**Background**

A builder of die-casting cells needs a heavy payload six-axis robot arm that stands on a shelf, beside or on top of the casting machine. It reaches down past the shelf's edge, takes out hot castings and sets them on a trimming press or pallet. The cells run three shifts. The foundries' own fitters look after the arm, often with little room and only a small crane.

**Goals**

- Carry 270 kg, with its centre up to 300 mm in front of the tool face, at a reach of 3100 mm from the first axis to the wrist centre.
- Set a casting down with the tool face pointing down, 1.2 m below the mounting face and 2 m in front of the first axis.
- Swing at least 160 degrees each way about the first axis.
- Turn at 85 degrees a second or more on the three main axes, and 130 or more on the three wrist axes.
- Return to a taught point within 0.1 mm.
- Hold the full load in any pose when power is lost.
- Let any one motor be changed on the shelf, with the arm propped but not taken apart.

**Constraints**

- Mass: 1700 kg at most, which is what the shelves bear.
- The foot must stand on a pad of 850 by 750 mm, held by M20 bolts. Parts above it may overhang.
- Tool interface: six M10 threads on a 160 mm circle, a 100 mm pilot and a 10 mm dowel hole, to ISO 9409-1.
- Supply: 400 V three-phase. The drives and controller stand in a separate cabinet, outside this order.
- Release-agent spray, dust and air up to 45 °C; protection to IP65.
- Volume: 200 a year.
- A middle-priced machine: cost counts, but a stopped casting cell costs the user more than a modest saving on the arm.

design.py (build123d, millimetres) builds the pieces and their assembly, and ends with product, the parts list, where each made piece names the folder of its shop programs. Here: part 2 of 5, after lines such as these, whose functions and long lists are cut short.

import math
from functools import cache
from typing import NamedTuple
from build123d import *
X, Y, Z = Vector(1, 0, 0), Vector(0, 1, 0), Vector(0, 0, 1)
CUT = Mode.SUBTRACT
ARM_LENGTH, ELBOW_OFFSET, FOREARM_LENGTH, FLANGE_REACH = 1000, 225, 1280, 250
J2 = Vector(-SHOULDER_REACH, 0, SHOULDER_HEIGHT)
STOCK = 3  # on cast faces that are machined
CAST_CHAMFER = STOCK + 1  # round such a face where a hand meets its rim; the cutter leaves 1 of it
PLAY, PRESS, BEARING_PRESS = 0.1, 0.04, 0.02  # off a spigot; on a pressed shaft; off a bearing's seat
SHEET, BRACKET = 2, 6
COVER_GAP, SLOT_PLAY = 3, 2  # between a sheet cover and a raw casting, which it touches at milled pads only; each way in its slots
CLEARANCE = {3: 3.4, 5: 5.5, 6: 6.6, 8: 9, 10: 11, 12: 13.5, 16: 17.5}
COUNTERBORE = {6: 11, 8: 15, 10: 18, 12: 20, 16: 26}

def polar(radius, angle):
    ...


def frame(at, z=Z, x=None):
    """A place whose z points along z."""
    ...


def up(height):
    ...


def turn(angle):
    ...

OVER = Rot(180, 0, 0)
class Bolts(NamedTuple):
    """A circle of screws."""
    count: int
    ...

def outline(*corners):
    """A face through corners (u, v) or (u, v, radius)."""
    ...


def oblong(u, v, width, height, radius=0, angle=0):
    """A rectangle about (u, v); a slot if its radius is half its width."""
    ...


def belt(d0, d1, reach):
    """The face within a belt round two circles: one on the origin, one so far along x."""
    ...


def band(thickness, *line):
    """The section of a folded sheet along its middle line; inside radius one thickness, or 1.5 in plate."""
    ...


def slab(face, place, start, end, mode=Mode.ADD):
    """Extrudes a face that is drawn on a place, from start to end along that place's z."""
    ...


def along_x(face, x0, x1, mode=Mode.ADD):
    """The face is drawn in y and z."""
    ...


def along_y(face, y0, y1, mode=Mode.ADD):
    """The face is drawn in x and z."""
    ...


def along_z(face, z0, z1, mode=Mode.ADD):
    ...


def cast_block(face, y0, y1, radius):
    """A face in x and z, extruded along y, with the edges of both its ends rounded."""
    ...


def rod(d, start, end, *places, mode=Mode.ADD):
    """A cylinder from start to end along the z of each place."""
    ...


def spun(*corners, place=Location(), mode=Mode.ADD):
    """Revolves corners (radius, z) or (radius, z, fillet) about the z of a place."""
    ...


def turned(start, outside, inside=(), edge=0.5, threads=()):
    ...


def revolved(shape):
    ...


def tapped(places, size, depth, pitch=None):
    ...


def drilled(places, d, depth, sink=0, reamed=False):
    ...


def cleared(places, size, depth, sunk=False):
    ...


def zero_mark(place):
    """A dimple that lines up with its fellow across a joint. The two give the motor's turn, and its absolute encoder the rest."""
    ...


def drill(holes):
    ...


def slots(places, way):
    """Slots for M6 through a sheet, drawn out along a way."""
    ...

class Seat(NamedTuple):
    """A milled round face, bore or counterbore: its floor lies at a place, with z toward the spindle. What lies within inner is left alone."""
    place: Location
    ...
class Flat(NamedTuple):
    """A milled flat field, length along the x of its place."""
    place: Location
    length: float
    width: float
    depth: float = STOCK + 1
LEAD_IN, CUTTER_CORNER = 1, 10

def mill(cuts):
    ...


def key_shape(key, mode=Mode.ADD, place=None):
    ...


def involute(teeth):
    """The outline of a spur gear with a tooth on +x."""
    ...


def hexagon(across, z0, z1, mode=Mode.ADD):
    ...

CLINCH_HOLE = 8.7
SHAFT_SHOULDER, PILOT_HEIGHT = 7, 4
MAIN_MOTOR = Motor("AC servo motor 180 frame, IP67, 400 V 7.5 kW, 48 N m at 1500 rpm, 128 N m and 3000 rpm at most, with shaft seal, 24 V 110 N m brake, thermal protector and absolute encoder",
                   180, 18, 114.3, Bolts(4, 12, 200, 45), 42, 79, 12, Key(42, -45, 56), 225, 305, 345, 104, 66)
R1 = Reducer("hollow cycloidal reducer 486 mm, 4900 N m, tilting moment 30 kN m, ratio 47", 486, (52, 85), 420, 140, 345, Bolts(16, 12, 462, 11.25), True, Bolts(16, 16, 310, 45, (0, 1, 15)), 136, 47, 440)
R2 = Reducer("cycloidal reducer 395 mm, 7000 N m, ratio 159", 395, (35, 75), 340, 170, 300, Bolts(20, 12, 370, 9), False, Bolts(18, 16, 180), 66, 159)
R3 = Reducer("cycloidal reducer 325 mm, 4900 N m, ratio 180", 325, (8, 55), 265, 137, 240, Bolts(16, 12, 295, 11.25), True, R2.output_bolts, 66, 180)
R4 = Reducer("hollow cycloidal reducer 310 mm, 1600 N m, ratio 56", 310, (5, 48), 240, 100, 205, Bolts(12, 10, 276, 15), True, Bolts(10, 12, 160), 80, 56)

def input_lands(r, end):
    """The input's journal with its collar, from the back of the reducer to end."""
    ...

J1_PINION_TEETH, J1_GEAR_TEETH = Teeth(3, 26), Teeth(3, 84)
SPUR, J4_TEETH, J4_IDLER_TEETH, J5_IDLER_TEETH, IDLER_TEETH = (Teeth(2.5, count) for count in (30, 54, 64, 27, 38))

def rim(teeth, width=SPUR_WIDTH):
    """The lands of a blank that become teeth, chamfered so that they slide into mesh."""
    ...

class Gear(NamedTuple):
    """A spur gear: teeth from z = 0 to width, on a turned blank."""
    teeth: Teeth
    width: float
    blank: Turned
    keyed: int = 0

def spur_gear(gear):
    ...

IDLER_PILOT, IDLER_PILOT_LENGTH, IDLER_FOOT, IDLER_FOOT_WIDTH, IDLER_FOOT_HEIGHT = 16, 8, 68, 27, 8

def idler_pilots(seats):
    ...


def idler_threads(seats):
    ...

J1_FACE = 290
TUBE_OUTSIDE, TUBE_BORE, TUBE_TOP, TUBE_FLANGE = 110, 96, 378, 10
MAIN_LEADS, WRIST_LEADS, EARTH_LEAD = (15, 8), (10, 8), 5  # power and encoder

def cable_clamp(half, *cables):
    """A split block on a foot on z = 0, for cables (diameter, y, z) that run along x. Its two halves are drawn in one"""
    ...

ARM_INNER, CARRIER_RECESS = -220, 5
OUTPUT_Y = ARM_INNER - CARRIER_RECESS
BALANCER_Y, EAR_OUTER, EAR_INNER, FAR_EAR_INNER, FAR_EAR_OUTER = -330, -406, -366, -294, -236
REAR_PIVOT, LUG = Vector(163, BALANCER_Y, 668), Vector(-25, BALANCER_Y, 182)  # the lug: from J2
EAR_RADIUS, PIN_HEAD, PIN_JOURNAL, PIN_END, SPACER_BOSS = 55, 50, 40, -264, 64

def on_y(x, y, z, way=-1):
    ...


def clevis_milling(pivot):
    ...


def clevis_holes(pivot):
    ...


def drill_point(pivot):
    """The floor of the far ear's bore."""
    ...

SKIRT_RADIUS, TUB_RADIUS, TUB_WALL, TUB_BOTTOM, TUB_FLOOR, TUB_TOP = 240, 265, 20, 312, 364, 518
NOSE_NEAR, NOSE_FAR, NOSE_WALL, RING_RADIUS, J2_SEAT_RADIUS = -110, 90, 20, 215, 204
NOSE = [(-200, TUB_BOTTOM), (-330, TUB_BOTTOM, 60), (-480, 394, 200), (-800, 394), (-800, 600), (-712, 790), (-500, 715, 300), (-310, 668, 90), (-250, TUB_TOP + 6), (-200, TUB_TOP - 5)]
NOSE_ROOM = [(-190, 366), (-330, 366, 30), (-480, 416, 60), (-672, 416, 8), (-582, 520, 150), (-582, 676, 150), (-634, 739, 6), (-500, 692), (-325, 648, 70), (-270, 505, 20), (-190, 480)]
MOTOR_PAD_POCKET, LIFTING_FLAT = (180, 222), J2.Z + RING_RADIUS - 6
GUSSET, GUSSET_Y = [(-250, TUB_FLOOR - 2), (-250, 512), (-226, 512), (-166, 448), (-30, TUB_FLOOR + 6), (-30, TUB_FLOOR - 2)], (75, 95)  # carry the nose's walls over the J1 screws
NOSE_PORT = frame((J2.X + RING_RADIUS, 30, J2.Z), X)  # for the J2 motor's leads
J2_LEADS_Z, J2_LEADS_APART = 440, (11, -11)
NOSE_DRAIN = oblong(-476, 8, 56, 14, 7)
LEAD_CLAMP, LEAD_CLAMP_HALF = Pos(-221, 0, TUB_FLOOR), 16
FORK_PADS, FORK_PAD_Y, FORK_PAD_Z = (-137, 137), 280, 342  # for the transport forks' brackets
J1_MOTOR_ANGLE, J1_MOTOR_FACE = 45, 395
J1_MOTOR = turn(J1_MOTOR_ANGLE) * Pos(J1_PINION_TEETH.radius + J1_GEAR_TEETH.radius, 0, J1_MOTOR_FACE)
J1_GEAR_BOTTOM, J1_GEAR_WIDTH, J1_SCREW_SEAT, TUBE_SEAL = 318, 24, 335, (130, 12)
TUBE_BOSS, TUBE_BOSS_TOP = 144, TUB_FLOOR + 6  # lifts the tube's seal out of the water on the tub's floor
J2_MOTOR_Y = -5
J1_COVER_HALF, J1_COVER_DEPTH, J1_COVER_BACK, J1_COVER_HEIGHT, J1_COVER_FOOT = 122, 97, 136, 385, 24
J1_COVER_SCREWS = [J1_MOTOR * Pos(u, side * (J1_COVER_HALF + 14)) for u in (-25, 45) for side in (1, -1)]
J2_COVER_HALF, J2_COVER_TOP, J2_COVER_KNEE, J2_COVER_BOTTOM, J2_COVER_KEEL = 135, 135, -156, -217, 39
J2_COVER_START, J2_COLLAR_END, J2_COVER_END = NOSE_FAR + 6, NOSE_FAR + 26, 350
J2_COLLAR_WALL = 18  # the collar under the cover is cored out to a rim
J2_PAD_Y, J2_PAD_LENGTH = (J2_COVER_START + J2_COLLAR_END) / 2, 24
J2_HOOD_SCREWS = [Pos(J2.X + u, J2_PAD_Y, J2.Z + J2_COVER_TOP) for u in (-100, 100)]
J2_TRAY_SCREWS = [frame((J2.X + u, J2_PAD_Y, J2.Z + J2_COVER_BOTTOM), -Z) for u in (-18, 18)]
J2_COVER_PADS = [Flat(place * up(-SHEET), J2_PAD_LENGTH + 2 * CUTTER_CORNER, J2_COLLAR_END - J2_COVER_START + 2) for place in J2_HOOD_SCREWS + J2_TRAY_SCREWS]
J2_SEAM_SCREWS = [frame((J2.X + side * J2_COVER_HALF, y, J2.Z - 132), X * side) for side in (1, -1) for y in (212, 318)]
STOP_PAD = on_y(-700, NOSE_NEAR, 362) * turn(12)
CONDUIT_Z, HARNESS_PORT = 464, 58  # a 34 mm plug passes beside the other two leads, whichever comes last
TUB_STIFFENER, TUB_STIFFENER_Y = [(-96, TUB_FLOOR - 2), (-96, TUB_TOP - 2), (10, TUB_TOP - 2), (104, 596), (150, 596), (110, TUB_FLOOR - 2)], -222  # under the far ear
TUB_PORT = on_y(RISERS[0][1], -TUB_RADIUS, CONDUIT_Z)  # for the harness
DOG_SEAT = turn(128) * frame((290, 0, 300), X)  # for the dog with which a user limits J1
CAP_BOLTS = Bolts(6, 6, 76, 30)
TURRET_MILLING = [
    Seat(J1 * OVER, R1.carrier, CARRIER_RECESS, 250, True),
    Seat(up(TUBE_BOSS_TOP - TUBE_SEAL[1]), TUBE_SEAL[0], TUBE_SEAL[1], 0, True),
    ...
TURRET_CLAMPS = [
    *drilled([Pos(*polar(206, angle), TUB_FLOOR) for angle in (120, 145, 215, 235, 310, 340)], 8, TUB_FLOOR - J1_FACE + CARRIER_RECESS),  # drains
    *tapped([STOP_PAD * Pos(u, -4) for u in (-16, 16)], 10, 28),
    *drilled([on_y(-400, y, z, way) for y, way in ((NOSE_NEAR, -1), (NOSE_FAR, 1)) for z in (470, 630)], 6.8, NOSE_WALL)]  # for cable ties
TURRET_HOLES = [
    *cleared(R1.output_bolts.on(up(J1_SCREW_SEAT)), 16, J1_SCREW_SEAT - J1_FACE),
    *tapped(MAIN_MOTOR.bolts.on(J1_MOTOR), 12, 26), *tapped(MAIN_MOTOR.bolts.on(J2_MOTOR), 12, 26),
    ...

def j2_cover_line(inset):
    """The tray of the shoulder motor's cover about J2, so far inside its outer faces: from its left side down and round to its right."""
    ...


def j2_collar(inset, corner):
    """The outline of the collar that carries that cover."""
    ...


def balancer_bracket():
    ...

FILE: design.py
@cache
def turret_casting():
    with BuildPart() as turret:
        skirt = J1_FACE - CARRIER_RECESS
        spun((0, skirt), (SKIRT_RADIUS, skirt, 4), (SKIRT_RADIUS, TUB_BOTTOM - 2), (TUB_RADIUS, TUB_BOTTOM - 2, 10), (TUB_RADIUS, TUB_TOP, 8), (0, TUB_TOP))
        slab(outline((-130, TUB_TOP + 5), (60, TUB_FLOOR + 6, 60), (400, TUB_FLOOR + 6), (400, TUB_TOP + 5)), turn(J1_MOTOR_ANGLE + 20) * Plane.XZ.location, -300, 300, CUT)
        add(cast_block(outline(*NOSE), NOSE_NEAR, NOSE_FAR, 10))
        along_z(outline((-335, NOSE_NEAR + 1), (-240, NOSE_NEAR - 1, 150), (-188, -183), (-188, NOSE_NEAR + 1)), TUB_BOTTOM + 1, TUB_TOP - 2)  # the blend into the tub
        shoulder, face = on_y(J2.X, 0, J2.Z, 1), OUTPUT_Y + R2.flange[1] - STOCK
        spun((0, face), (J2_SEAT_RADIUS - CAST_CHAMFER, face), (J2_SEAT_RADIUS, face + CAST_CHAMFER), (J2_SEAT_RADIUS + 2, NOSE_NEAR - 2), (RING_RADIUS, NOSE_NEAR - 2, 5), (RING_RADIUS, NOSE_FAR + 2, 10), (0, NOSE_FAR + 2), place=shoulder)
        along_z(oblong(J2.X, 0, 200, 400), LIFTING_FLAT, LIFTING_FLAT + 10, CUT)
        along_y(j2_collar(SHEET + COVER_GAP, 6), NOSE_FAR, J2_COLLAR_END)
        collar_room = j2_collar(SHEET + COVER_GAP + J2_COLLAR_WALL, 8)
        along_y(collar_room, NOSE_FAR, J2_COLLAR_END, CUT)
        with BuildSketch() as window:  # above the axis its core goes right through the wall
            add(collar_room)
            add(oblong(J2.X, J2.Z + RING_RADIUS / 2, 2 * RING_RADIUS, RING_RADIUS), mode=Mode.INTERSECT)
        along_y(window.sketch, NOSE_FAR - NOSE_WALL - 1, NOSE_FAR, CUT)
        for pad in J2_COVER_PADS:
            slab(oblong(0, 0, J2_PAD_LENGTH, J2_COLLAR_END - J2_COVER_START, 4), pad.place, -COVER_GAP - 1, STOCK)
        add(balancer_bracket())
        for side in (1, -1):
            for x in FORK_PADS:
                along_y(oblong(x, FORK_PAD_Z, 120, 42, 8), side * 150, side * FORK_PAD_Y)
            along_y(oblong(0, 328, 104, 32, 6), side * 230, side * FORK_PAD_Y)
        slab(oblong(0, 12, 66, 66, 6), STOP_PAD, -28, 0.5)
        slab(oblong(-50, 0, 100, 90, 10), Plane(DOG_SEAT.position, x_dir=Plane(DOG_SEAT).z_dir).location, -14, 14)
        slab(oblong(0, 0, 12, 26), turn(213) * frame((SKIRT_RADIUS, 0, 299), X), -4, 5)
        spun((0, TUB_FLOOR), (TUB_RADIUS - TUB_WALL, TUB_FLOOR, 8), (TUB_RADIUS - TUB_WALL, 800), (0, 800), mode=CUT)
        along_y(outline(*TUB_STIFFENER), -TUB_RADIUS + 6, TUB_STIFFENER_Y)
        rod(HARNESS_PORT, -55, 30, TUB_PORT, mode=CUT)
        along_y(outline(*NOSE_ROOM), NOSE_NEAR + NOSE_WALL, NOSE_FAR - NOSE_WALL, CUT)
        for side in (1, -1):
            along_y(outline(*GUSSET), side * GUSSET_Y[0], side * GUSSET_Y[1])
        rod(56, -30, 10, NOSE_PORT, mode=CUT)
        along_z(NOSE_DRAIN, 360, 420, CUT)
        slab(oblong(0, 0, 2 * J1_COVER_DEPTH, 2 * J1_COVER_HALF, 12), J1_MOTOR, TUB_BOTTOM + 4 - J1_MOTOR_FACE, STOCK)
        slab(oblong(10, 0, 110, 2 * (J1_COVER_HALF + J1_COVER_FOOT), 12), J1_MOTOR, TUB_BOTTOM + 8 - J1_MOTOR_FACE, STOCK)
        gear_room, ceiling = J1_GEAR_TEETH.tip / 2 + 5, J1_GEAR_BOTTOM + J1_GEAR_WIDTH + 4
        rod(TUBE_BOSS + 6, TUB_FLOOR - 1, TUBE_BOSS_TOP)
        spun((0, 280), (gear_room, 280), (gear_room, ceiling, 3), (TUBE_OUTSIDE / 2 + 3, ceiling), (TUBE_OUTSIDE / 2 + 3, TUBE_BOSS_TOP), (TUBE_BOSS / 2, TUBE_BOSS_TOP), (TUBE_BOSS / 2, 400), (0, 400), mode=CUT)
        with BuildSketch() as pockets:
            Circle(MOTOR_PAD_POCKET[1])
            Circle(MOTOR_PAD_POCKET[0], mode=CUT)
            with Locations(tuple(J1_MOTOR.position)[:2]):
                Circle(MAIN_MOTOR.pilot / 2 + 12, mode=CUT)
            add(turn(J1_MOTOR_ANGLE) * oblong(200, 0, 200, 2 * J1_COVER_HALF - 8), mode=Mode.INTERSECT)
            fillet(pockets.vertices(), 6)
        along_z(pockets.sketch, 280, TUB_FLOOR + 6, CUT)
        rod(MAIN_MOTOR.pilot - 2 * STOCK, -91, STOCK, J1_MOTOR, mode=CUT)
        rod(COUNTERBORE[16] + 3, J1_SCREW_SEAT + 2, J1_MOTOR_FACE + STOCK, *R1.output_bolts.on(), mode=CUT)
        floor, pilot = OUTPUT_Y + R2.length + 10, MAIN_MOTOR.pilot / 2 - STOCK
        spun((0, -200), (R2.spigot / 2 - STOCK, -200), (R2.spigot / 2 - STOCK, floor, 6), (pilot, floor), (pilot, J2_MOTOR_Y + STOCK), (116, J2_MOTOR_Y + STOCK),
             (126, floor + NOSE_WALL, 8), (RING_RADIUS - NOSE_WALL, floor + NOSE_WALL, 15), (RING_RADIUS - NOSE_WALL, NOSE_FAR - NOSE_WALL, 15), (122, NOSE_FAR - NOSE_WALL, 6), (122, 200), (0, 200), place=shoulder, mode=CUT)
    return turret.part


def make_turret():
    with BuildPart() as turret:
        add(turret_casting())
        mill(TURRET_MILLING + J2_COVER_PADS)
        drill_point(REAR_PIVOT)
        drill(TURRET_CLAMPS + TURRET_HOLES)
    return turret.part


def make_j1_input():
    """The reducer's centre gear."""
    with BuildPart() as gear:
        bottom = J1_GEAR_BOTTOM - J1_FACE
        along_z(involute(J1_GEAR_TEETH), bottom, bottom + J1_GEAR_WIDTH)
        revolved(turned(5 - R1.length, input_lands(R1, bottom)))
        rod(TUBE_OUTSIDE + 6, -R1.length, bottom + J1_GEAR_WIDTH, mode=CUT)
    return gear.part


J1_PINION_LENGTH = MAIN_MOTOR.reach - SHAFT_SHOULDER
J1_PINION = Gear(J1_PINION_TEETH, 28, turned(-0.5, [(60, 0), *rim(J1_PINION_TEETH, 28), (60, J1_PINION_LENGTH)], [(42, J1_PINION_LENGTH)], edge=0), 42)
PINION_WASHER, END_WASHER = turned(0, [(56, 9)]), turned(0, [(28, 6)])
PINION_WASHER_HOLE, END_WASHER_HOLE = cleared([up(9)], 12, 9, sunk=True), cleared([up(6)], 8, 6, sunk=True)


def make_j1_pinion():
    return spur_gear(J1_PINION)


def make_pinion_washer():
    with BuildPart() as washer:
        revolved(PINION_WASHER)
        drill(PINION_WASHER_HOLE)
    return washer.part


def make_end_washer():
    with BuildPart() as washer:
        revolved(END_WASHER)
        drill(END_WASHER_HOLE)
    return washer.part


GROMMET_HOLE, GROMMET_BORE, GROMMET_SLOT = 24, 16, 16
J1_GROMMETS = [frame((118, -J1_COVER_HALF, z), -Y) for z in (74, 36)]


def j1_cover_half(way):
    """Two walls and a foot, about the J1 motor's flange."""
    with BuildPart() as cover:
        side, depth = J1_COVER_HALF - SHEET / 2, J1_COVER_DEPTH - SHEET / 2
        ends = (J1_COVER_BACK - SHEET / 2, -depth)[::way]
        along_z(band(SHEET, (ends[1] - way * SHEET / 2, way * side), (ends[0], way * side), (ends[0], -way * (side - SHEET / 2))), 8, J1_COVER_HEIGHT - SHEET)
        along_x(band(SHEET, (way * side, 20), (way * side, SHEET / 2), (way * (J1_COVER_HALF + J1_COVER_FOOT), SHEET / 2)), -40, 60)
        drill(cleared([J1_MOTOR.inverse() * place * up(SHEET) for place in J1_COVER_SCREWS], 6, SHEET) + drilled(J1_GROMMETS, GROMMET_HOLE, SHEET))
        x, y, z = J1_GROMMETS[0].position
        along_y(oblong(x, z / 2, GROMMET_SLOT, z), y - 1, y + SHEET + 1, CUT)  # lets the cover lift off the leads
    return cover.part


def make_j1_cover():
    return j1_cover_half(-1)


def make_j1_cover_back():
    return j1_cover_half(1)


def make_j1_cover_lid():
    with BuildPart() as lid:
        along_z(oblong((J1_COVER_BACK - J1_COVER_DEPTH) / 2, 0, J1_COVER_BACK + J1_COVER_DEPTH, 2 * J1_COVER_HALF, 2 * SHEET), J1_COVER_HEIGHT - SHEET, J1_COVER_HEIGHT)
    return lid.part


def make_j2_tray():
    """About J2."""
    with BuildPart() as tray:
        line = j2_cover_line(SHEET / 2)
        along_y(band(SHEET, (line[0][0], -112), *line, (line[-1][0], -112)), J2_COVER_START, J2_COVER_END - 2 * SHEET)
        slots([Pos(-J2) * place for place in J2_TRAY_SCREWS], X)
        drill(drilled([Pos(-J2) * place * up(-SHEET) for place in J2_SEAM_SCREWS], CLINCH_HOLE, SHEET))
    return tray.part


def make_j2_hood():
    with BuildPart() as hood:
        side, top = J2_COVER_HALF - SHEET / 2, J2_COVER_TOP - SHEET / 2
        along_y(band(SHEET, (-side, J2_COVER_KNEE + 4), (-side, top), (J2_COVER_HALF - SHEET, top)), J2_COVER_START, J2_COVER_END - SHEET)
        along_z(oblong(J2_COVER_HALF, J2_COVER_END, 14, 14), 0, J2_COVER_TOP, CUT)
        slots([Pos(-J2) * place for place in J2_HOOD_SCREWS], Y)
        slots([Pos(-J2) * place for place in J2_SEAM_SCREWS], Z)
    return hood.part


def make_j2_hood_end():
    with BuildPart() as end:
        side, back, line = J2_COVER_HALF - SHEET / 2, J2_COVER_END - SHEET / 2, j2_cover_line(-SHEET)
        along_z(band(SHEET, (side, J2_COVER_START), (side, back), (-J2_COVER_HALF, back)), J2_COVER_BOTTOM - SHEET, J2_COVER_TOP)
        along_y(outline(*line[:3], (J2_COVER_HALF - 8, J2_COVER_KNEE - 6), (J2_COVER_HALF - 8, J2_COVER_KNEE + 4), (J2_COVER_HALF, J2_COVER_KNEE + 4), (J2_COVER_HALF, J2_COVER_TOP), (-J2_COVER_HALF, J2_COVER_TOP, 4)),
                NOSE_FAR, J2_COVER_END, Mode.INTERSECT)
        slots([Pos(-J2) * place for place in J2_SEAM_SCREWS], Z)
    return end.part


def make_grommet():
    with BuildPart() as grommet:
        revolved(turned(-SHEET - 3, [(GROMMET_HOLE + 2, -SHEET), (GROMMET_HOLE, 0), (30, 3)], [(GROMMET_BORE, 3)], edge=0))
    return grommet.part


def make_lead_clamp():
    return cable_clamp(LEAD_CLAMP_HALF, *[(d, 0, J2_LEADS_Z + v - TUB_FLOOR) for d, v in zip(MAIN_LEADS, J2_LEADS_APART)])


# ---------------------------------------------------------------- main arm, about J2
ARM_WALL, ARM_EDGE, ARM_RIDGE = 16, -385, -432
ARM_ROWS = [  # x, half height at the inner face, at the edge and at the ridge, y of the ridge
    (-1000, 148, 148, 62, ARM_RIDGE), (-900, 140, 146, 62, ARM_RIDGE), (-800, 131, 141, 60, ARM_RIDGE), (-690, 127, 137, 56, ARM_RIDGE),
    (-580, 131, 138, 56, ARM_RIDGE), (-470, 142, 144, 60, ARM_RIDGE), (-370, 158, 152, 66, ARM_RIDGE), (-290, 172, 160, 80, ARM_RIDGE),
    (-235, 181, 166, 112, -428), (-185, 184, 173, 154, -418), (-130, 184, 182, 172, -407)]
DRUM_RADIUS, DRUM_ROOM, DISC_RADIUS, DISC_FACE, SCREW_SEAT, SCREW_POCKET = 154, 143, 186, -268, -252, 208
DRUM_RIM = [(-1160, -350), (-1010, -388, 200), (-880, -436), (-880, -450), (-1160, -450)]
SHOULDER_RECESS = [(-140, -230), (-172, -139, 150), (-200, -25, 120), (-178, 42, 60), (-58, 113), (-25, 182), (-25, 260), (300, 260), (300, -230)]
LUG_SIDE = [(-200, 100), (-176, 44), (4, 136), (-25, 182), (-50, 231), (-200, 160)]
BRIDGE_DEPTH, BRIDGE_WEB = 105, 34  # a bridge of two webs ties the lug's cheeks, and feeds the outer one as it freezes
BRIDGE_THROATS = [(96, 35), (146, 20)]  # the webs' two ends: how far down the cheeks' back, and their radius into the cheeks
ARM_PADS, ARM_BOSSES = (-643, -372), [(x, side * z) for x, z in ((-735, 108), (-303, 124)) for side in (1, -1)]
PAD_TOP, BOSS_TOP = -445, -424
ARM_ENDS = [on_y(x, OUTPUT_Y, 0) for x in (0, -ARM_LENGTH)]
LEDGE_TOP, LEDGE_THICKNESS, LEDGE_START, LEDGE_END, LEDGE_EDGE = -150, 24, -190, -88, -398
APRON_EDGE, APRON_HALF = -160, DISC_RADIUS - 4  # the apron joins the shoulder's disc to the beam
LEDGE_TOE, APRON_TOE = 60, 28  # the ledge carries the beam's lower wall into the apron, and each runs out on the other with a radius
SHOULDER_BRACKET_SCREWS = [frame((x, -372, LEDGE_TOP - LEDGE_THICKNESS), -Z) for x in (-135, -105)]
CONDUIT, CONDUIT_BORE, CONDUIT_BEND = 42, 36, 145  # nominal width 36; its least radius is 3.4 diameters, and the thickest lead's 7.6
CLAMP_LENGTH, CLAMP_WIDTH, CLAMP_HEIGHT, CLAMP_SPOTS = 24, 78, 54, [Pos(0, v) for v in (-31, 31)]
DRUM_CLAMP = on_y(CONDUIT_BEND + CLAMP_LENGTH / 2 - ARM_LENGTH, DISC_FACE - 2, 0)
MOUTH_RADIUS, MOUTH_REACH = 75, 99  # the drum's opening is drawn out toward the shoulder
DRUM_WINDOW, DRUM_WINDOW_RADIUS = 204, 58  # from the drum into the beam; its round corners carry the beam's twist into the floor
LIFTING_HOLE = frame((-95, -386, 209.7), Z * 150 - X * 71)
JOINT_COVER_BOLTS, GREASE_PLUGS = Bolts(4, 5, 222, 20), Bolts(2, 10, 90, 90)
ARM_MILLING = [
    *[Seat(end * OVER, r.carrier, CARRIER_RECESS, 126, True) for end, r in zip(ARM_ENDS, (R2, R3))],
    *[Seat(end * up(OUTPUT_Y - SCREW_SEAT), SCREW_POCKET, SCREW_SEAT - DISC_FACE, 146) for end in ARM_ENDS],
    *clevis_milling(LUG)]
ARM_CLAMPS = tapped([place for end in ARM_ENDS for place in GREASE_PLUGS.on(end * up(OUTPUT_Y - SCREW_SEAT))], 10, OUTPUT_Y - SCREW_SEAT)
ARM_HOLES = [
    *cleared([place for end in ARM_ENDS for place in R2.output_bolts.on(end * up(OUTPUT_Y - SCREW_SEAT))], 16, OUTPUT_Y - SCREW_SEAT),
    *tapped([place for end in ARM_ENDS for place in JOINT_COVER_BOLTS.on(end * up(OUTPUT_Y - DISC_FACE))], 5, 12),
    *tapped([on_y(x, PAD_TOP, z) for x in ARM_PADS for z in (-25, 25)] + [on_y(x, BOSS_TOP, z) for x, z in ARM_BOSSES], 12, 18),
    *tapped([end * up(OUTPUT_Y - SCREW_SEAT) for end in ARM_ENDS], 20, OUTPUT_Y - SCREW_SEAT - 5),  # for the key that frees a motor from its reducer
    *tapped([DRUM_CLAMP * spot for spot in CLAMP_SPOTS], 6, 14), *tapped([LIFTING_HOLE], 16, 24), *tapped([on_y(-17, DISC_FACE, -171)], 10, 16),
    *zero_mark(frame((DISC_RADIUS, -236, 0), X)), *zero_mark(Pos(-ARM_LENGTH, -244, DRUM_RADIUS)),
    *cleared(SHOULDER_BRACKET_SCREWS, 6, LEDGE_THICKNESS), *clevis_holes(LUG)]


def arm_body(wall=0, rows=ARM_ROWS):
    """The faceted beam, or with a wall the room in it."""
    sections = []
    for x, inner, edge, ridge, top in rows:
        half = [(ARM_INNER - wall, inner - wall, 18 - wall / 2), (ARM_EDGE + wall / 2, edge - wall, 5), (top + wall, ridge - wall / 2 - wall * (ridge > 100) / 2, 8)]
        sections.append((Plane.YZ.offset(x) * outline(*half, *[(y, -z, r) for y, z, r in half[::-1]])).face().outer_wire())
    return Solid.make_loft(sections)


def drum_mouth(wall=0):
    return belt(2 * (DRUM_ROOM + wall), 2 * (MOUTH_RADIUS + wall), MOUTH_REACH)


def arm_room():
    """The room in the beam, less the ends of the drum's wall."""
    with BuildPart() as wall:
        slab(drum_mouth(ARM_WALL), on_y(-ARM_LENGTH, 0, 0, 1), -450, ARM_INNER)
        along_x(oblong(DISC_FACE - 150, 0, 300, DRUM_WINDOW, DRUM_WINDOW_RADIUS), -ARM_LENGTH, 0, CUT)
    with BuildPart() as room:
        add(arm_body(ARM_WALL, ARM_ROWS[1:-1] + [(-120, *ARM_ROWS[-1][1:])]))
        add(wall.part, mode=CUT)
    return room.part


def lug_bridge():
    """Flush with the cheeks' back, and rounded into both of them."""
    top, foot = (Vector(x, BALANCER_Y, z) for x, z in LUG_SIDE[-2:])
    back, gap = frame(top, Y.cross(foot - top), foot - top), FAR_EAR_INNER - EAR_INNER
    (front, front_radius), (rear, rear_radius) = BRIDGE_THROATS
    start, end = front - front_radius, rear + rear_radius
    with BuildPart() as bridge:
        slab(oblong((start + end) / 2, 0, end - start, gap + 4), back, -BRIDGE_DEPTH, 0)
        slab(oblong(front - 50, 0, 100, gap, front_radius), back, -BRIDGE_DEPTH, 0, CUT)
        slab(oblong(rear + 50, 0, 100, gap, rear_radius), back, -BRIDGE_DEPTH, 0, CUT)
        slab(oblong(BRIDGE_DEPTH / 2, 0, BRIDGE_DEPTH - 2 * BRIDGE_WEB, gap, 10), back * Rot(0, 90, 0), start, end, CUT)
    return bridge.part


def arm_ledge():
    toe, root = LEDGE_END + LEDGE_TOE + 1, ARM_INNER - 10
    with BuildPart() as ledge:
        along_z(outline((LEDGE_START, LEDGE_EDGE), (LEDGE_END, LEDGE_EDGE), (LEDGE_END, DISC_FACE, LEDGE_TOE), (toe, DISC_FACE), (toe, root), (LEDGE_START, root)), LEDGE_TOP - LEDGE_THICKNESS, LEDGE_TOP)
        fillet(ledge.edges().filter_by(Axis.Y).filter_by_position(Axis.X, LEDGE_END - 1, LEDGE_END + 1), 5)
    return ledge.part


@cache
def arm_casting():
    with BuildPart() as arm:
        shoulder, elbow, pin = (on_y(x, 0, z, 1) for x, z in ((0, 0), (-ARM_LENGTH, 0), (LUG.X, LUG.Z)))
        add(arm_body())
        rod(2 * DRUM_RADIUS, ARM_EDGE + 1, ARM_INNER, elbow)
        with BuildSketch(Plane.XY.offset(-200)):
            add(outline(*DRUM_RIM))
        extrude(amount=400, dir=Z, mode=CUT)
        add(arm_room(), mode=CUT)
        along_y(outline(*SHOULDER_RECESS), -450, DISC_FACE + 2, CUT)
        rod(2 * DISC_RADIUS, DISC_FACE, ARM_INNER, shoulder)
        along_y(outline((0, -APRON_HALF), (0, APRON_HALF), (APRON_EDGE, APRON_HALF), (APRON_EDGE, LEDGE_TOP, APRON_TOE), (LEDGE_START, LEDGE_TOP), (APRON_EDGE, -APRON_HALF)), DISC_FACE + 3, ARM_INNER - 8)
        slab(drum_mouth(), elbow, -450, DISC_FACE, CUT)
        rod(2 * DRUM_ROOM + 4, DISC_FACE, ARM_INNER - 2, elbow)
        along_y(outline(*LUG_SIDE), EAR_OUTER, EAR_INNER)
        along_y(outline(*LUG_SIDE), FAR_EAR_INNER, FAR_EAR_OUTER + 4)
        add(lug_bridge())
        rod(2 * EAR_RADIUS, EAR_OUTER, EAR_INNER, pin)
        rod(100, EAR_OUTER - STOCK, EAR_OUTER, pin)
        rod(2 * EAR_RADIUS, FAR_EAR_INNER, ARM_INNER - 4, pin)
        rod(SPACER_BOSS, FAR_EAR_INNER - STOCK, FAR_EAR_INNER, pin)
        add(arm_ledge())
        for end in (shoulder, elbow):
            rod(SCREW_POCKET - 2 * STOCK, DISC_FACE, SCREW_SEAT - STOCK, end, mode=CUT)
            rod(150, SCREW_SEAT - STOCK, SCREW_SEAT, end, mode=CUT)
            rod(130, OUTPUT_Y - 5, ARM_INNER, end, mode=CUT)
        slab(oblong(-6, 0, CLAMP_LENGTH + 16, CLAMP_WIDTH + 4, 5), DRUM_CLAMP, DRUM_CLAMP.position.Y - OUTPUT_Y + 5, 0)
        for x in ARM_PADS:
            along_y(oblong(x, 0, 30, 80, 15), PAD_TOP, ARM_RIDGE + 4)
        rod(32, BOSS_TOP, -390, *[on_y(x, 0, z, 1) for x, z in ARM_BOSSES])
    return arm.part


def make_main_arm():
    with BuildPart() as arm:
        add(arm_casting())
        mill(ARM_MILLING)
        drill_point(LUG)
        drill(ARM_CLAMPS + ARM_HOLES)
    return arm.part


def make_joint_cover():
    with BuildPart() as cover:
        rod(236, 0, SHEET)
        drill(cleared(JOINT_COVER_BOLTS.on(up(SHEET)), 5, SHEET))
    return cover.part


# ---------------------------------------------------------------- gas balancer: nitrogen on the rod side, with an outside vessel
# Charged to 138 bar at 20 C with the arm upright, it stands at 173 bar with the arm level and then gives 49 kN, or 8.7 kN m. Its stroke is 367.
# 60 ml of oil lie with the gas and wet the seals. The controller stops the robot if J2's holding current shows that gas is lost.
PEAK_BAR, VESSEL_BAR = 320, 400  # of real nitrogen after a fast swing right down at 45 C, when the rod pulls with 90 kN; of the vessel and its burst disc
FRONT_PIVOT = J2 + LUG
BALANCER_LENGTH = (FRONT_PIVOT - REAR_PIVOT).length
BALANCER_WAY = (FRONT_PIVOT - REAR_PIVOT).normalized()
BARREL = frame(REAR_PIVOT, BALANCER_WAY, Y.cross(BALANCER_WAY))  # z toward the lug, x upward
ROD = BARREL * up(BALANCER_LENGTH) * OVER  # z back toward the barrel
EYE_REACH, EYE_THREAD, EYE_RING, EYE_BALL, EYE_WIDTH, EYE_STUD = 97, 33, 90, 53, 40, 40  # ISO 6982, size 40; the clamp screws that lock its thread are left out
BARREL_OUTSIDE, BARREL_BORE, BARREL_START, BARREL_END, BARREL_NOSE, BARREL_THREAD = 100, 75, 112, 674, 90, 78
ROD_D, GUARD_FLOOR, GUARD_LENGTH, GUARD_OUTSIDE, PISTON_LENGTH, ROD_END = 45, 8, 56, 104, 44, 590
ROD_BUSH, WIPER = (50, 15), (53, 7)
ROD_CHROME = 0.025
ROD_TRACK = ROD_D - 0.04 - 2 * ROD_CHROME  # as ground; with its chrome it is f7, for the bush of ISO 3547
CUP_SECTION, CUP_WIDTH, CUP_GROOVE, CUP_LIP = 4, 5.7, 6.3, 1.4  # seals and grooves to ISO 5597
PISTON_PILOT, LEAD_CONE = 36, 5  # cones of 17 degrees ease the seals into their bores
VESSEL_D, VESSEL_START, VESSEL_END, VESSEL_HEIGHT = 105, 106, 422, 112
VESSEL_BORE, VESSEL_LID = 94, 14  # it holds 2 l
SADDLES, SADDLE_WIDTH, STRAP = (180, 292), 20, 0.8
PIPE_D, PIPE_WALL, PIPE_BEND, UNION_HEIGHT, UNION_THREAD = 12, 2, 24, 18, 14
PIPES = [(613, 14, 98), (578, -10, 130)]  # along the barrel, round it, and out from its axis
VENT, REAR_ROOM = (BARREL_START + 26, 90), BARREL_START + 35  # the piston pumps 92 l of air a minute through it; it lies in a counterbore, clear of the seals
PORT_SPOTS = [*[pipe[:2] for pipe in PIPES], VENT]
*BARREL_PORTS, VENT_PORT = [turn(angle) * frame((BARREL_OUTSIDE / 2 - 2, 0, z), X) for z, angle in PORT_SPOTS]
VESSEL_PORTS = [turn(angle) * Pos(rise, 0, VESSEL_END) for _, angle, rise in PIPES]


def relief(d):
    """The relief behind a fine thread."""
    return d - 3.2


BARREL_TUBE = turned(BARREL_START, [(BARREL_OUTSIDE, BARREL_END - 50), (BARREL_NOSE, BARREL_END - 4)],
                     [(BARREL_THREAD, REAR_ROOM), ((BARREL_THREAD, BARREL_BORE), REAR_ROOM + LEAD_CONE), (BARREL_BORE, BARREL_END - 26 - LEAD_CONE),
                      ((BARREL_BORE, BARREL_THREAD), BARREL_END - 26), (BARREL_THREAD, BARREL_END - 4)], edge=1,
                     threads=((BARREL_THREAD, 1.5, BARREL_START, BARREL_START + 14, False), (BARREL_THREAD, 1.5, BARREL_END - 18, BARREL_END - 4, False)))
REAR_CAP = turned(EYE_REACH - EYE_STUD, [(EYE_THREAD, EYE_REACH - 4), (relief(EYE_THREAD), EYE_REACH), (BARREL_OUTSIDE, BARREL_START), (relief(BARREL_THREAD), BARREL_START + 3), (BARREL_THREAD, BARREL_START + 13)], edge=1,
                  threads=((EYE_THREAD, 2, EYE_REACH - EYE_STUD, EYE_REACH - 4, True), (BARREL_THREAD, 1.5, BARREL_START + 3, BARREL_START + 13, True)))
REAR_CAP_HOLES = drilled([Pos(u, 0, EYE_REACH) * OVER for u in (-32, 32)], 8, 8)  # for the pin spanner
GLAND_SEAL, ROD_SEALS, WIPER_SEAT = BARREL_END - 38, (BARREL_END - 45, BARREL_END - 35), BARREL_END - WIPER[1]
PILOT_SEAL, PISTON_SEALS = ROD_END + 6, (ROD_END + 12, ROD_END + 26)
GAS_GROOVE, GAS_GROOVE_DEPTH, BACK_UP = 6.2, 2.8, 1.4  # ISO 3601-2, for an O-ring of 90 Shore A with a back-up ring on the side away from the gas

O_RING_ROOM = GAS_GROOVE - BACK_UP


def grooved(d, floor, starts):
    """Lands of a diameter, with a cup seal's groove at each start."""
    return [land for z in starts for land in ((d, z), (floor, z + CUP_GROOVE))]


def gas_groove(bore, play, z):
    """The land of a spigot in a bore, and its groove for an O-ring at z."""
    start = z - O_RING_ROOM / 2
    return [(bore - play, start), (bore - 2 * GAS_GROOVE_DEPTH, start + GAS_GROOVE)]


GLAND = turned(BARREL_END - 48, [*gas_groove(BARREL_BORE, 0.1, GLAND_SEAL), (BARREL_BORE - 0.1, BARREL_END - 17), (BARREL_THREAD, BARREL_END - 7), (relief(BARREL_THREAD), BARREL_END - 4), (BARREL_NOSE, BARREL_END)],
               [*grooved(ROD_D + 0.2, ROD_D + 2 * CUP_SECTION, ROD_SEALS), (ROD_D + 0.2, WIPER_SEAT - ROD_BUSH[1]), (ROD_BUSH[0] - PRESS, WIPER_SEAT), (WIPER[0], BARREL_END)],
               threads=((BARREL_THREAD, 1.5, BARREL_END - 17, BARREL_END - 7, True),))
GLAND_HOLES = drilled([Pos(u, 0, BARREL_END) for u in (-32, 32)], 5, 6)
ROD_SHOULDER = EYE_REACH + GUARD_FLOOR
PISTON_ROD = turned(EYE_REACH - EYE_STUD, [(EYE_THREAD, EYE_REACH - 4), (relief(EYE_THREAD), EYE_REACH), (EYE_THREAD + 0.9, ROD_SHOULDER), ((ROD_D - 3, ROD_TRACK), ROD_SHOULDER + LEAD_CONE), (ROD_TRACK, ROD_END),
                                           *gas_groove(PISTON_PILOT, 0.06, PILOT_SEAL), (PISTON_PILOT - 0.06, ROD_END + 13), (relief(EYE_THREAD), ROD_END + 18), (EYE_THREAD, ROD_END + PISTON_LENGTH)],
                    threads=((EYE_THREAD, 2, EYE_REACH - EYE_STUD, EYE_REACH - 4, True), (EYE_THREAD, 2, ROD_END + 18, ROD_END + PISTON_LENGTH, True)))
ROD_CENTRE = drilled([up(ROD_END + PISTON_LENGTH)], 4, 8, sink=8)  # for the tailstock
PISTON = turned(ROD_END, [*grooved(BARREL_BORE - 0.1, BARREL_BORE - 2 * CUP_SECTION, PISTON_SEALS), (BARREL_BORE - 0.1, ROD_END + PISTON_LENGTH)],
                [((PISTON_PILOT + 1.5, PISTON_PILOT), ROD_END + 2.5), (PISTON_PILOT, ROD_END + 15), (EYE_THREAD, ROD_END + PISTON_LENGTH)],
                threads=((EYE_THREAD, 2, ROD_END + 15, ROD_END + PISTON_LENGTH, False),))  # its bronze lands guide it
ROD_GUARD = turned(EYE_REACH, [(GUARD_OUTSIDE, EYE_REACH + GUARD_LENGTH)], [(EYE_THREAD + 1, ROD_SHOULDER), (BARREL_NOSE + 4, EYE_REACH + GUARD_LENGTH)], edge=1.5)
BARREL_FLATS = [Seat(port, 22, 3) for port in (*BARREL_PORTS, VENT_PORT)]
BARREL_HOLES = tapped([flat.place for flat in BARREL_FLATS], UNION_THREAD, 12, 1.5)
SPACER_LENGTH = FAR_EAR_INNER - BALANCER_Y - EYE_WIDTH / 2  # one on each side of the eye, so that the pin's shoulder lies at the ear
PIN_LENGTH, PIN_SHOULDER = PIN_END - EAR_OUTER - 1, BALANCER_Y - EYE_WIDTH / 2 - SPACER_LENGTH - EAR_OUTER
PIN_SCREW_SEAT, CAP_D, CAP_HEIGHT = 40, 98, 6
PIVOT_PIN = turned(0, [(PIN_HEAD - 0.02, PIN_SHOULDER), (PIN_JOURNAL - 0.02, PIN_LENGTH)], [(COUNTERBORE[12], PIN_SCREW_SEAT), (CLEARANCE[12], PIN_LENGTH)], edge=1)
PIVOT_SPACER = turned(0, [(48, SPACER_LENGTH)], [(PIN_JOURNAL, SPACER_LENGTH)])
FRONT_CAP = turned(-12, [(COUNTERBORE[12] + 0.05, 0), (CAP_D, CAP_HEIGHT)], edge=1)
REAR_PIN_CAP = turned(0, [(CAP_D, CAP_HEIGHT)], [(30, CAP_HEIGHT)], edge=1)
REAR_PIN_CAP_HOLES = cleared(CAP_BOLTS.on(up(CAP_HEIGHT)), 6, CAP_HEIGHT, sunk=True)


def round_piece(shape, holes=(), seats=(), keys=()):
    with BuildPart() as piece:
        revolved(shape)
        mill(seats)
        if holes:
            drill(holes)
        for key in keys:
            key_shape(key, CUT)
    return piece.part


def make_balancer_barrel():
    return round_piece(BARREL_TUBE, BARREL_HOLES, BARREL_FLATS)


def make_barrel_cap():
    return round_piece(REAR_CAP, REAR_CAP_HOLES)


def make_gland():
    return round_piece(GLAND, GLAND_HOLES)


def make_piston_rod():
    return round_piece(PISTON_ROD, ROD_CENTRE)


def make_piston():
    return round_piece(PISTON)


def make_rod_guard():
    return round_piece(ROD_GUARD)


def make_pivot_pin():
    return round_piece(PIVOT_PIN)


def make_pivot_spacer():
    return round_piece(PIVOT_SPACER)


def make_front_pin_cap():
    return round_piece(FRONT_CAP)


def make_rear_pin_cap():
    return round_piece(REAR_PIN_CAP, REAR_PIN_CAP_HOLES)


def make_rod_eye():
    """Pin along y through the origin, shank along z."""
    with BuildPart() as eye:
        rod(EYE_RING, -16, 16, frame((0, 0, 0), Y))
        rod(47, 36, EYE_REACH)
        Sphere(EYE_BALL / 2 + 0.05, rotation=(90, 0, 0), mode=CUT)
        rod(48, -16, 16, frame((0, 0, 0), Y), mode=CUT)
        drill(tapped([up(EYE_REACH)], EYE_THREAD, 42, 2))
    return eye.part


def make_eye_ball():
    with BuildPart() as ball:
        Sphere(EYE_BALL / 2, rotation=(90, 0, 0))
        rod(46, -EYE_WIDTH / 2, EYE_WIDTH / 2, frame((0, 0, 0), Y))
        rod(PIN_JOURNAL, -EYE_BALL, EYE_BALL, frame((0, 0, 0), Y), mode=CUT)
    return ball.part


def make_gas_vessel():
    """In the barrel's coordinates."""
    with BuildPart() as vessel:
        axis, r = Pos(VESSEL_HEIGHT, 0, 0), VESSEL_D / 2
        spun((0, VESSEL_START), (r, VESSEL_START, 14), (r, VESSEL_END, 8), (0, VESSEL_END), place=axis)
        rod(VESSEL_BORE, VESSEL_START + VESSEL_LID, VESSEL_END - VESSEL_LID, axis, mode=CUT)
        drill(tapped(VESSEL_PORTS, UNION_THREAD, VESSEL_LID, 1.5))
        for d, length, u, v in ((14, 8, -22, -10), (14, 6, -18, 16), (36, 18, 14, 0)):  # charging valve, burst disc and gauge
            rod(d, VESSEL_START - length, VESSEL_START, axis * Pos(u, v))
    return vessel.part


def make_breather():
    """A filter under a splash cap, which draws through slots in its underside"""
    with BuildPart() as breather:
        spun((0, 9), (23, 9), (23, 40, 6), (0, 40))
        hexagon(19, 0, 9)
        rod(UNION_THREAD, -8, 0)
        rod(10, -8, 14, mode=CUT)
        rod(42, 13, 36, mode=CUT)
        for angle in range(0, 360, 60):
            along_z(turn(angle) * oblong(17, 0, 4, 12, 2), 9, 13, CUT)
    return breather.part


def make_back_up_ring(bore):
    """Scarf-cut, so that it opens over its spigot"""
    with BuildPart() as ring:
        revolved(turned(0, [(bore, BACK_UP)], [(bore - 2 * GAS_GROOVE_DEPTH, BACK_UP)], edge=0))
        along_x(oblong(0, BACK_UP / 2, 8, 0.1, angle=30), 0, bore, CUT)
    return ring.part


def make_saddle():
    with BuildPart() as saddle:
        along_z(belt(BARREL_OUTSIDE, VESSEL_D, VESSEL_HEIGHT), 0, SADDLE_WIDTH)  # its flanks lie against the band
        along_z(oblong(VESSEL_HEIGHT / 2, 0, 50, 2 * VESSEL_D), 0, SADDLE_WIDTH, Mode.INTERSECT)
        rod(BARREL_OUTSIDE, 0, SADDLE_WIDTH, mode=CUT)
        rod(VESSEL_D, 0, SADDLE_WIDTH, Pos(VESSEL_HEIGHT, 0, 0), mode=CUT)
    return saddle.part


def make_vessel_band():
    with BuildPart() as strap:
        along_z(belt(BARREL_OUTSIDE + 2 * STRAP, VESSEL_D + 2 * STRAP, VESSEL_HEIGHT), 0, SADDLE_WIDTH)
        along_z(oblong(VESSEL_HEIGHT / 2, BARREL_OUTSIDE / 2 + 6, 30, 10, 2), 2, SADDLE_WIDTH - 2)  # its screw lock
        along_z(belt(BARREL_OUTSIDE, VESSEL_D, VESSEL_HEIGHT), 0, SADDLE_WIDTH, CUT)
    return strap.part


def make_pipe_union():
    with BuildPart() as union:
        hexagon(19, 0, 6)
        hexagon(19, 9, UNION_HEIGHT)
        rod(16, 6, 9)
        rod(UNION_THREAD, -9, 0)
        rod(PIPE_D - 2 * PIPE_WALL, -9, 6, mode=CUT)
        rod(PIPE_D, 6, UNION_HEIGHT, mode=CUT)
    return union.part


def pipe_corners(k):
    """From the barrel's port up and back to the vessel."""
    start, end = (BARREL_PORTS[k] * up(6)).position, (VESSEL_PORTS[k] * up(6)).position
    return [start, Vector(end.X, end.Y, start.Z), end]


def gas_pipe(k):
    with BuildPart() as pipe:
        with BuildLine() as path:
            FilletPolyline(*pipe_corners(k), radius=PIPE_BEND)
        with BuildSketch(Plane(BARREL_PORTS[k] * up(6))):
            Circle(PIPE_D / 2)
            Circle(PIPE_D / 2 - PIPE_WALL, mode=CUT)
        sweep(path=path.line)
    return pipe.part


def make_feed_pipe():
    return gas_pipe(0)


def make_return_pipe():
    return gas_pipe(1)


# ---------------------------------------------------------------- elbow housing, about J3
ELBOW_RADIUS, ELBOW_BOTTOM, WEB_INNER, WEB_RING, WEB_RING_CENTRE = 152, -256, -94, 175, (-4, 7)
FOREARM_AXIS = Pos(-ELBOW_OFFSET, 0, 0)
J3_OUTPUT, J3_MOTOR_Y = on_y(0, OUTPUT_Y, 0), -60
J3_MOTOR = on_y(0, J3_MOTOR_Y, 0, 1)
J4_OUTPUT = FOREARM_AXIS * up(ELBOW_BOTTOM - R4.flange[1]) * OVER
WEB = [(-385, ELBOW_BOTTOM - STOCK), (-70, ELBOW_BOTTOM - STOCK), (-20, -168, 60), (0, -160), (0, 0), (-76, 165), (-170, 112, 400), (-310, -48, 700), (-385, -160)]
WEB_WINDOWS = [[(-226, 6, 14), (-196, -14, 10), (-238, -126, 12), (-322, -130, 16)], [(-184, -8, 6), (-166, -82, 6), (-204, -90, 6)]]
WEB_BOSSES = [(-186, 62), (-224, 26), (-190, 20)]
GEAR_FLOOR, GEARBOX_BOTTOM, GEARBOX_TOP, DECK_TOP, DECK = -196, -218, -130, -145, 13
DECK_KNEE, DECK_TAIL = 55, -115  # behind the knee the deck rises to its tail
J3_BACK, J3_BACK_Y, HOOD_NOTCH = 146, -72, -76  # the wall that closes the J3 reducer's room, and where the hood stops short of it
GEARBOX_REAR, GEARBOX_KNEE, GEARBOX_PAD = (-154, -88), (-98, 110), (7, 12)  # its near and far corner; the corner between them; the inset and corner radius of the pad for the motor plate
ROW_ANGLE, J5_IDLER_REACH = 82, SPUR.radius + J5_IDLER_TEETH.radius  # the row of wrist motors, from +x
J4_IDLER_REACH = J4_TEETH.radius + J4_IDLER_TEETH.radius
ROW_STEP = (J4_IDLER_REACH + J4_IDLER_TEETH.radius + SPUR.radius) / 2
J5_IDLER_ANGLE = math.degrees(math.acos(ROW_STEP / 2 / J5_IDLER_REACH))
ROW = [FOREARM_AXIS * Pos(*polar(k * ROW_STEP, ROW_ANGLE)) for k in range(3)]  # J6, J5 and J4
J4_IDLER_SPOT, J5_IDLER_SPOT = FOREARM_AXIS * Pos(*polar(J4_IDLER_REACH, ROW_ANGLE)), FOREARM_AXIS * Pos(*polar(J5_IDLER_REACH, ROW_ANGLE + J5_IDLER_ANGLE))
J4_IDLER_SEAT, J5_IDLER_SEAT = J4_IDLER_SPOT * up(GEAR_FLOOR) * turn(ROW_ANGLE), J5_IDLER_SPOT * up(GEARBOX_TOP) * turn(ROW_ANGLE + J5_IDLER_ANGLE) * OVER
PINION_WAY = SPUR.tip + 4  # each motor comes out alone, with its pinion
PLATE_THICKNESS = 25
WRIST_MOTORS = [place * up(GEARBOX_TOP + PLATE_THICKNESS) for place in ROW]
HOOD_FRONT, HOOD_REAR, HOOD_NEAR, HOOD_FAR, HOOD_TOP, HOOD_SKIRT, NEAR_CHAMFER, FAR_CHAMFER = -313, 140, -91, 349, 136, -240, 43, 70
PLATE_SCREWS = [(-296, 62), (-294, 205), (-275, 290), (-104, 325), (-108, 198), (-134, 50), (-170, -74), (-257, -76)]
PLATE_DOWELS = [(-294, 250), (-140, 14)]
HOOD_PLATE_SCREWS = [frame((HOOD_FRONT, y, -114), -X) for y in (79, 152)]
HOOD_LUG_SCREW = frame((HOOD_FRONT, 254, -228), -X)
HOOD_FAR_SCREWS = [*[on_y(x, HOOD_FAR, DECK_TOP - DECK / 2, 1) for x in (-170, 40)], on_y(-220, HOOD_FAR, GEARBOX_BOTTOM + 10, 1)]
HOOD_SCREWS, HOOD_PAD_LENGTH, HOOD_LUG_HEIGHT = [HOOD_LUG_SCREW, *HOOD_FAR_SCREWS], 24, 24
HOOD_LUG_PAD = Flat(HOOD_LUG_SCREW * up(-SHEET), HOOD_PAD_LENGTH + 2 * CUTTER_CORNER, HOOD_LUG_HEIGHT + 2)  # in line with the motor plate's front edge
HOOD_FAR_PADS = [Flat(place * up(-SHEET), HOOD_PAD_LENGTH + 2 * CUTTER_CORNER, 22) for place in HOOD_FAR_SCREWS]  # the casting stands on these three while the J3 seat is cut
ELBOW_JUNCTION = Pos(-15, 130, DECK_TOP) * turn(90)
ELBOW_JUNCTION_SIZE = (330, 90, 40)
ELBOW_JUNCTION_SCREWS = [ELBOW_JUNCTION * Pos(way * (ELBOW_JUNCTION_SIZE[0] / 2 + 11), 0) for way in (1, -1)]
HARNESS_SOCKETS = [ELBOW_JUNCTION * Pos(u, 0) * OVER for u in (-120, -78, -36)]  # they hang through a slot in the deck, each with a key of its own
SOCKET_THREAD, SOCKET_LENGTH, PLUG_START, PLUG_END = 27, 22, 10, 58
ELBOW_EARTH = Pos(-104, -20, GEARBOX_TOP - 2)
J4_PLUGS = [place * up(GEARBOX_BOTTOM) * OVER for place in (J4_IDLER_SPOT * Pos(0, 55), ROW[2] * Pos(0, 28))]  # oil in and out
J3_PLUG = J3_MOTOR * Pos(0, -104)  # grease goes in through the arm, through the reducer and out here
STOP_END = -266
BUFFERS = [frame((-121.5, STOP_END + 23, -181), X * 6 + Z), frame((-165, STOP_END + 23, -152.9), Z * 49 - X * 10)]  # each meets the main arm a degree past its end of J3's range
ELBOW_BRACKET = on_y(-215, -ELBOW_RADIUS - 4, -241)
ELBOW_BRACKET_SCREWS = [ELBOW_BRACKET * Pos(u, 0) for u in (-32, -4)]
ELBOW_MILLING = [
    Seat(FOREARM_AXIS * up(ELBOW_BOTTOM) * OVER, 2 * ELBOW_RADIUS + 40, STOCK + 1, 220),
    Seat(J4_OUTPUT * up(-R4.length - 2), R4.spigot, R4.length + 2 - R4.flange[1], 196, True),
    Seat(J4_IDLER_SEAT, IDLER_FOOT + 14, STOCK + 1),
    Seat(J3_OUTPUT * up(-R3.flange[1]), 336, STOCK + 1, 245),
    Seat(J3_OUTPUT * up(-R3.length - 2), R3.spigot, R3.length + 2 - R3.flange[1], 220, True),
    Seat(J3_MOTOR, 250, STOCK + 1, 96),
    Seat(J3_MOTOR * up(-8), MAIN_MOTOR.pilot, 8, 0, True)]
ELBOW_CLAMPS = [
    *tapped([on_y(x, -ELBOW_RADIUS - 8, z) for x, z in WEB_BOSSES], 10, ELBOW_RADIUS + 8 + WEB_INNER),
    *drilled([Pos(44, y, DECK_TOP) for y in (-45, 130, 310)], 8, DECK)]  # drains
ELBOW_PILOTS = idler_pilots([J4_IDLER_SEAT])
ELBOW_HOLES = [
    *tapped(R4.case_bolts.on(J4_OUTPUT * up(-R4.flange[1])), 10, 22), *tapped(R3.case_bolts.on(J3_OUTPUT * up(-R3.flange[1])), 12, 26),
    *tapped(MAIN_MOTOR.bolts.on(J3_MOTOR), 12, 25),
    *tapped([Pos(x, y, GEARBOX_TOP) for x, y in PLATE_SCREWS], 8, 20), *drilled([Pos(x, y, GEARBOX_TOP) for x, y in PLATE_DOWELS], 8, 14, reamed=True),
    *idler_threads([J4_IDLER_SEAT]),
    *tapped([place * up(-SHEET) for place in HOOD_SCREWS], 6, 14), *tapped(ELBOW_JUNCTION_SCREWS, 6, DECK), *tapped([ELBOW_EARTH], 6, 11), *tapped(ELBOW_BRACKET_SCREWS, 8, 18), *tapped(BUFFERS, 8, 16),
    *tapped(J4_PLUGS, 10, GEAR_FLOOR - 3 - GEARBOX_BOTTOM), *tapped([J3_PLUG], 10, J3_MOTOR_Y - OUTPUT_Y - R3.length - 3),
    *zero_mark(Pos(0, -160, 164)), *zero_mark(FOREARM_AXIS * turn(135) * frame((ELBOW_RADIUS, 0, ELBOW_BOTTOM + 8), X)),
    *tapped([frame((-388, y, z), -X) for y in (-66, 66) for z in (-240, -192)] + [on_y(-310, -142, z) for z in (-214, -174)] + [on_y(-190, -ELBOW_RADIUS - 6, z) for z in (-128, -98)], 10, 16)]


def hood_line(inset, rear):
    """Round the front of the wrist motors' hood, so far inside its outer faces."""
    front, near, far, cut = HOOD_FRONT + inset, HOOD_NEAR + inset, HOOD_FAR - inset, inset * (2 - math.sqrt(2))
    return [(rear[0], near), (front + NEAR_CHAMFER - cut, near), (front, near + NEAR_CHAMFER - cut), (front, far - FAR_CHAMFER + cut), (front + FAR_CHAMFER - cut, far), (rear[1], far)]


def gearbox_plan(inset=SHEET + COVER_GAP, corner=6):
    return outline(*[(*p, corner) for p in (*hood_line(inset, GEARBOX_REAR), GEARBOX_KNEE)])


def motor_plate_plan():
    """The gearbox's outline, drawn out in front to carry the hood."""
    rear, near, first, second, *far = hood_line(SHEET + COVER_GAP, GEARBOX_REAR)
    front = [(x - COVER_GAP, y + way * COVER_GAP) for (x, y), way in ((first, 1), (second, -1))]
    return outline(*[(*p, 6) for p in (rear, near, *front, *far, GEARBOX_KNEE)])


@cache
def elbow_casting():
    with BuildPart() as elbow:
        axis = on_y(0, 0, 0, 1)
        with BuildSketch(Plane.XY.offset(ELBOW_BOTTOM - STOCK)):
            with Locations(FOREARM_AXIS):
                Circle(ELBOW_RADIUS)
            add(outline((-ELBOW_OFFSET, -ELBOW_RADIUS), (10, -ELBOW_RADIUS), (10, WEB_INNER), (-ELBOW_OFFSET, WEB_INNER)))
        extrude(amount=450)
        along_y(outline(*WEB), -200, 200, Mode.INTERSECT)
        along_x(outline((10, -150), (WEB_INNER, -40), (WEB_INNER, 200), (200, 200), (200, -150)), -400, 20, CUT)
        along_z(outline(*hood_line(-COVER_GAP, (20, 20))), GEARBOX_TOP - 2, 200, CUT)
        for window in WEB_WINDOWS:
            along_y(outline(*window), -200, WEB_INNER + 2, CUT)
        face = OUTPUT_Y + R3.flange[1] - STOCK
        rod(328, face, -ELBOW_RADIUS + 2, axis)
        spun((0, -ELBOW_RADIUS + 1), (WEB_RING, -ELBOW_RADIUS + 1), (WEB_RING, WEB_INNER - 1, 6), (0, WEB_INNER - 1), place=on_y(WEB_RING_CENTRE[0], 0, WEB_RING_CENTRE[1], 1))
        along_y(outline((-120, DECK_TOP - 1), (DECK_KNEE, DECK_TOP - 1), (120, DECK_TAIL - DECK), (120, 120, 119), (-120, 120, 119)), WEB_INNER - 3, J3_MOTOR_Y - 1)
        rod(240, J3_MOTOR_Y - 1, J3_MOTOR_Y + STOCK, axis)
        rod(2 * J3_BACK, WEB_INNER - 2, J3_BACK_Y, axis)
        along_z(gearbox_plan(), GEARBOX_BOTTOM, GEARBOX_TOP - 2)
        along_z(gearbox_plan(*GEARBOX_PAD), GEARBOX_TOP - 2, GEARBOX_TOP + STOCK)
        inside = SHEET + COVER_GAP
        deck = [(-150, DECK_TOP), (DECK_KNEE, DECK_TOP), (HOOD_REAR - SHEET, DECK_TAIL)]
        along_y(outline(*deck, *[(x, z - DECK) for x, z in deck[::-1]]), WEB_INNER - 4, HOOD_FAR - inside)
        slab(oblong(0, 0, HOOD_PAD_LENGTH, HOOD_LUG_HEIGHT, 4), HOOD_LUG_PAD.place, -30, STOCK)
        for pad in HOOD_FAR_PADS:
            slab(oblong(0, 0, HOOD_PAD_LENGTH, DECK, 3), pad.place, -COVER_GAP - 1, STOCK)
        rod(30, -ELBOW_RADIUS - 8, -ELBOW_RADIUS + 4, *[on_y(x, 0, z, 1) for x, z in WEB_BOSSES])
        along_y(oblong(-190, -113, 22, 54, 11), -ELBOW_RADIUS - 6, -ELBOW_RADIUS + 4)
        along_y(oblong(-310, -194, 30, 70, 15), -142, -100)
        along_y(oblong(-233, -243, 60, 32, 8), -ELBOW_RADIUS - 4, -130)
        for y in (-66, 66):
            along_x(oblong(y, -214, 28, 78, 14), -388, -340)
        along_y(outline((-200, -198, 8), (-117, -208), (-126, -154, 4), (-141, -148, 4), (-190, -158, 8)), STOP_END, -ELBOW_RADIUS + 4)  # the J3 stop
        spun((0, ELBOW_BOTTOM - STOCK), (R4.spigot / 2 - STOCK, ELBOW_BOTTOM - STOCK), (R4.spigot / 2 - STOCK, GEARBOX_TOP - 32, 22), (0, GEARBOX_TOP - 32), place=FOREARM_AXIS, mode=CUT)
        for d, place in ((J4_IDLER_TEETH.tip + 8, J4_IDLER_SPOT), (SPUR.tip + 20, ROW[2]), (J5_IDLER_TEETH.tip + 14, J5_IDLER_SPOT)):
            rod(d, GEAR_FLOOR - 3, GEARBOX_TOP + STOCK, place, mode=CUT)
        rod(J4_TEETH.tip + 7, GEARBOX_BOTTOM, GEARBOX_TOP + STOCK, ROW[0], mode=CUT)
        slab(oblong(0, 0, IDLER_FOOT_WIDTH + 7, IDLER_FOOT + 6, 12), J4_IDLER_SEAT, -4, STOCK)
        floor, pilot = OUTPUT_Y + R3.length + 3, MAIN_MOTOR.pilot / 2 - STOCK
        spun((0, -200), (R3.spigot / 2 - STOCK, -200), (R3.spigot / 2 - STOCK, floor - 1), (110, floor - 1), (108, floor), (pilot, floor), (pilot, 0), (0, 0), place=axis, mode=CUT)
        slab(oblong(0, 0, 130, 46, 23), HARNESS_SOCKETS[1], -1, DECK + 1, CUT)
    return elbow.part


def make_elbow_housing():
    with BuildPart() as elbow:
        add(elbow_casting())
        mill([*ELBOW_MILLING, *ELBOW_PILOTS, HOOD_LUG_PAD, *HOOD_FAR_PADS])
        along_z(gearbox_plan(*GEARBOX_PAD), GEARBOX_TOP, GEARBOX_TOP + STOCK, CUT)
        drill(ELBOW_CLAMPS + ELBOW_HOLES)
    return elbow.part


TOP_BEARING_Z, RETAINER_BOLTS = GEARBOX_TOP - 0.2, Bolts(4, 5, 100, 30)  # the bearing stands proud, so that its retainer grips it
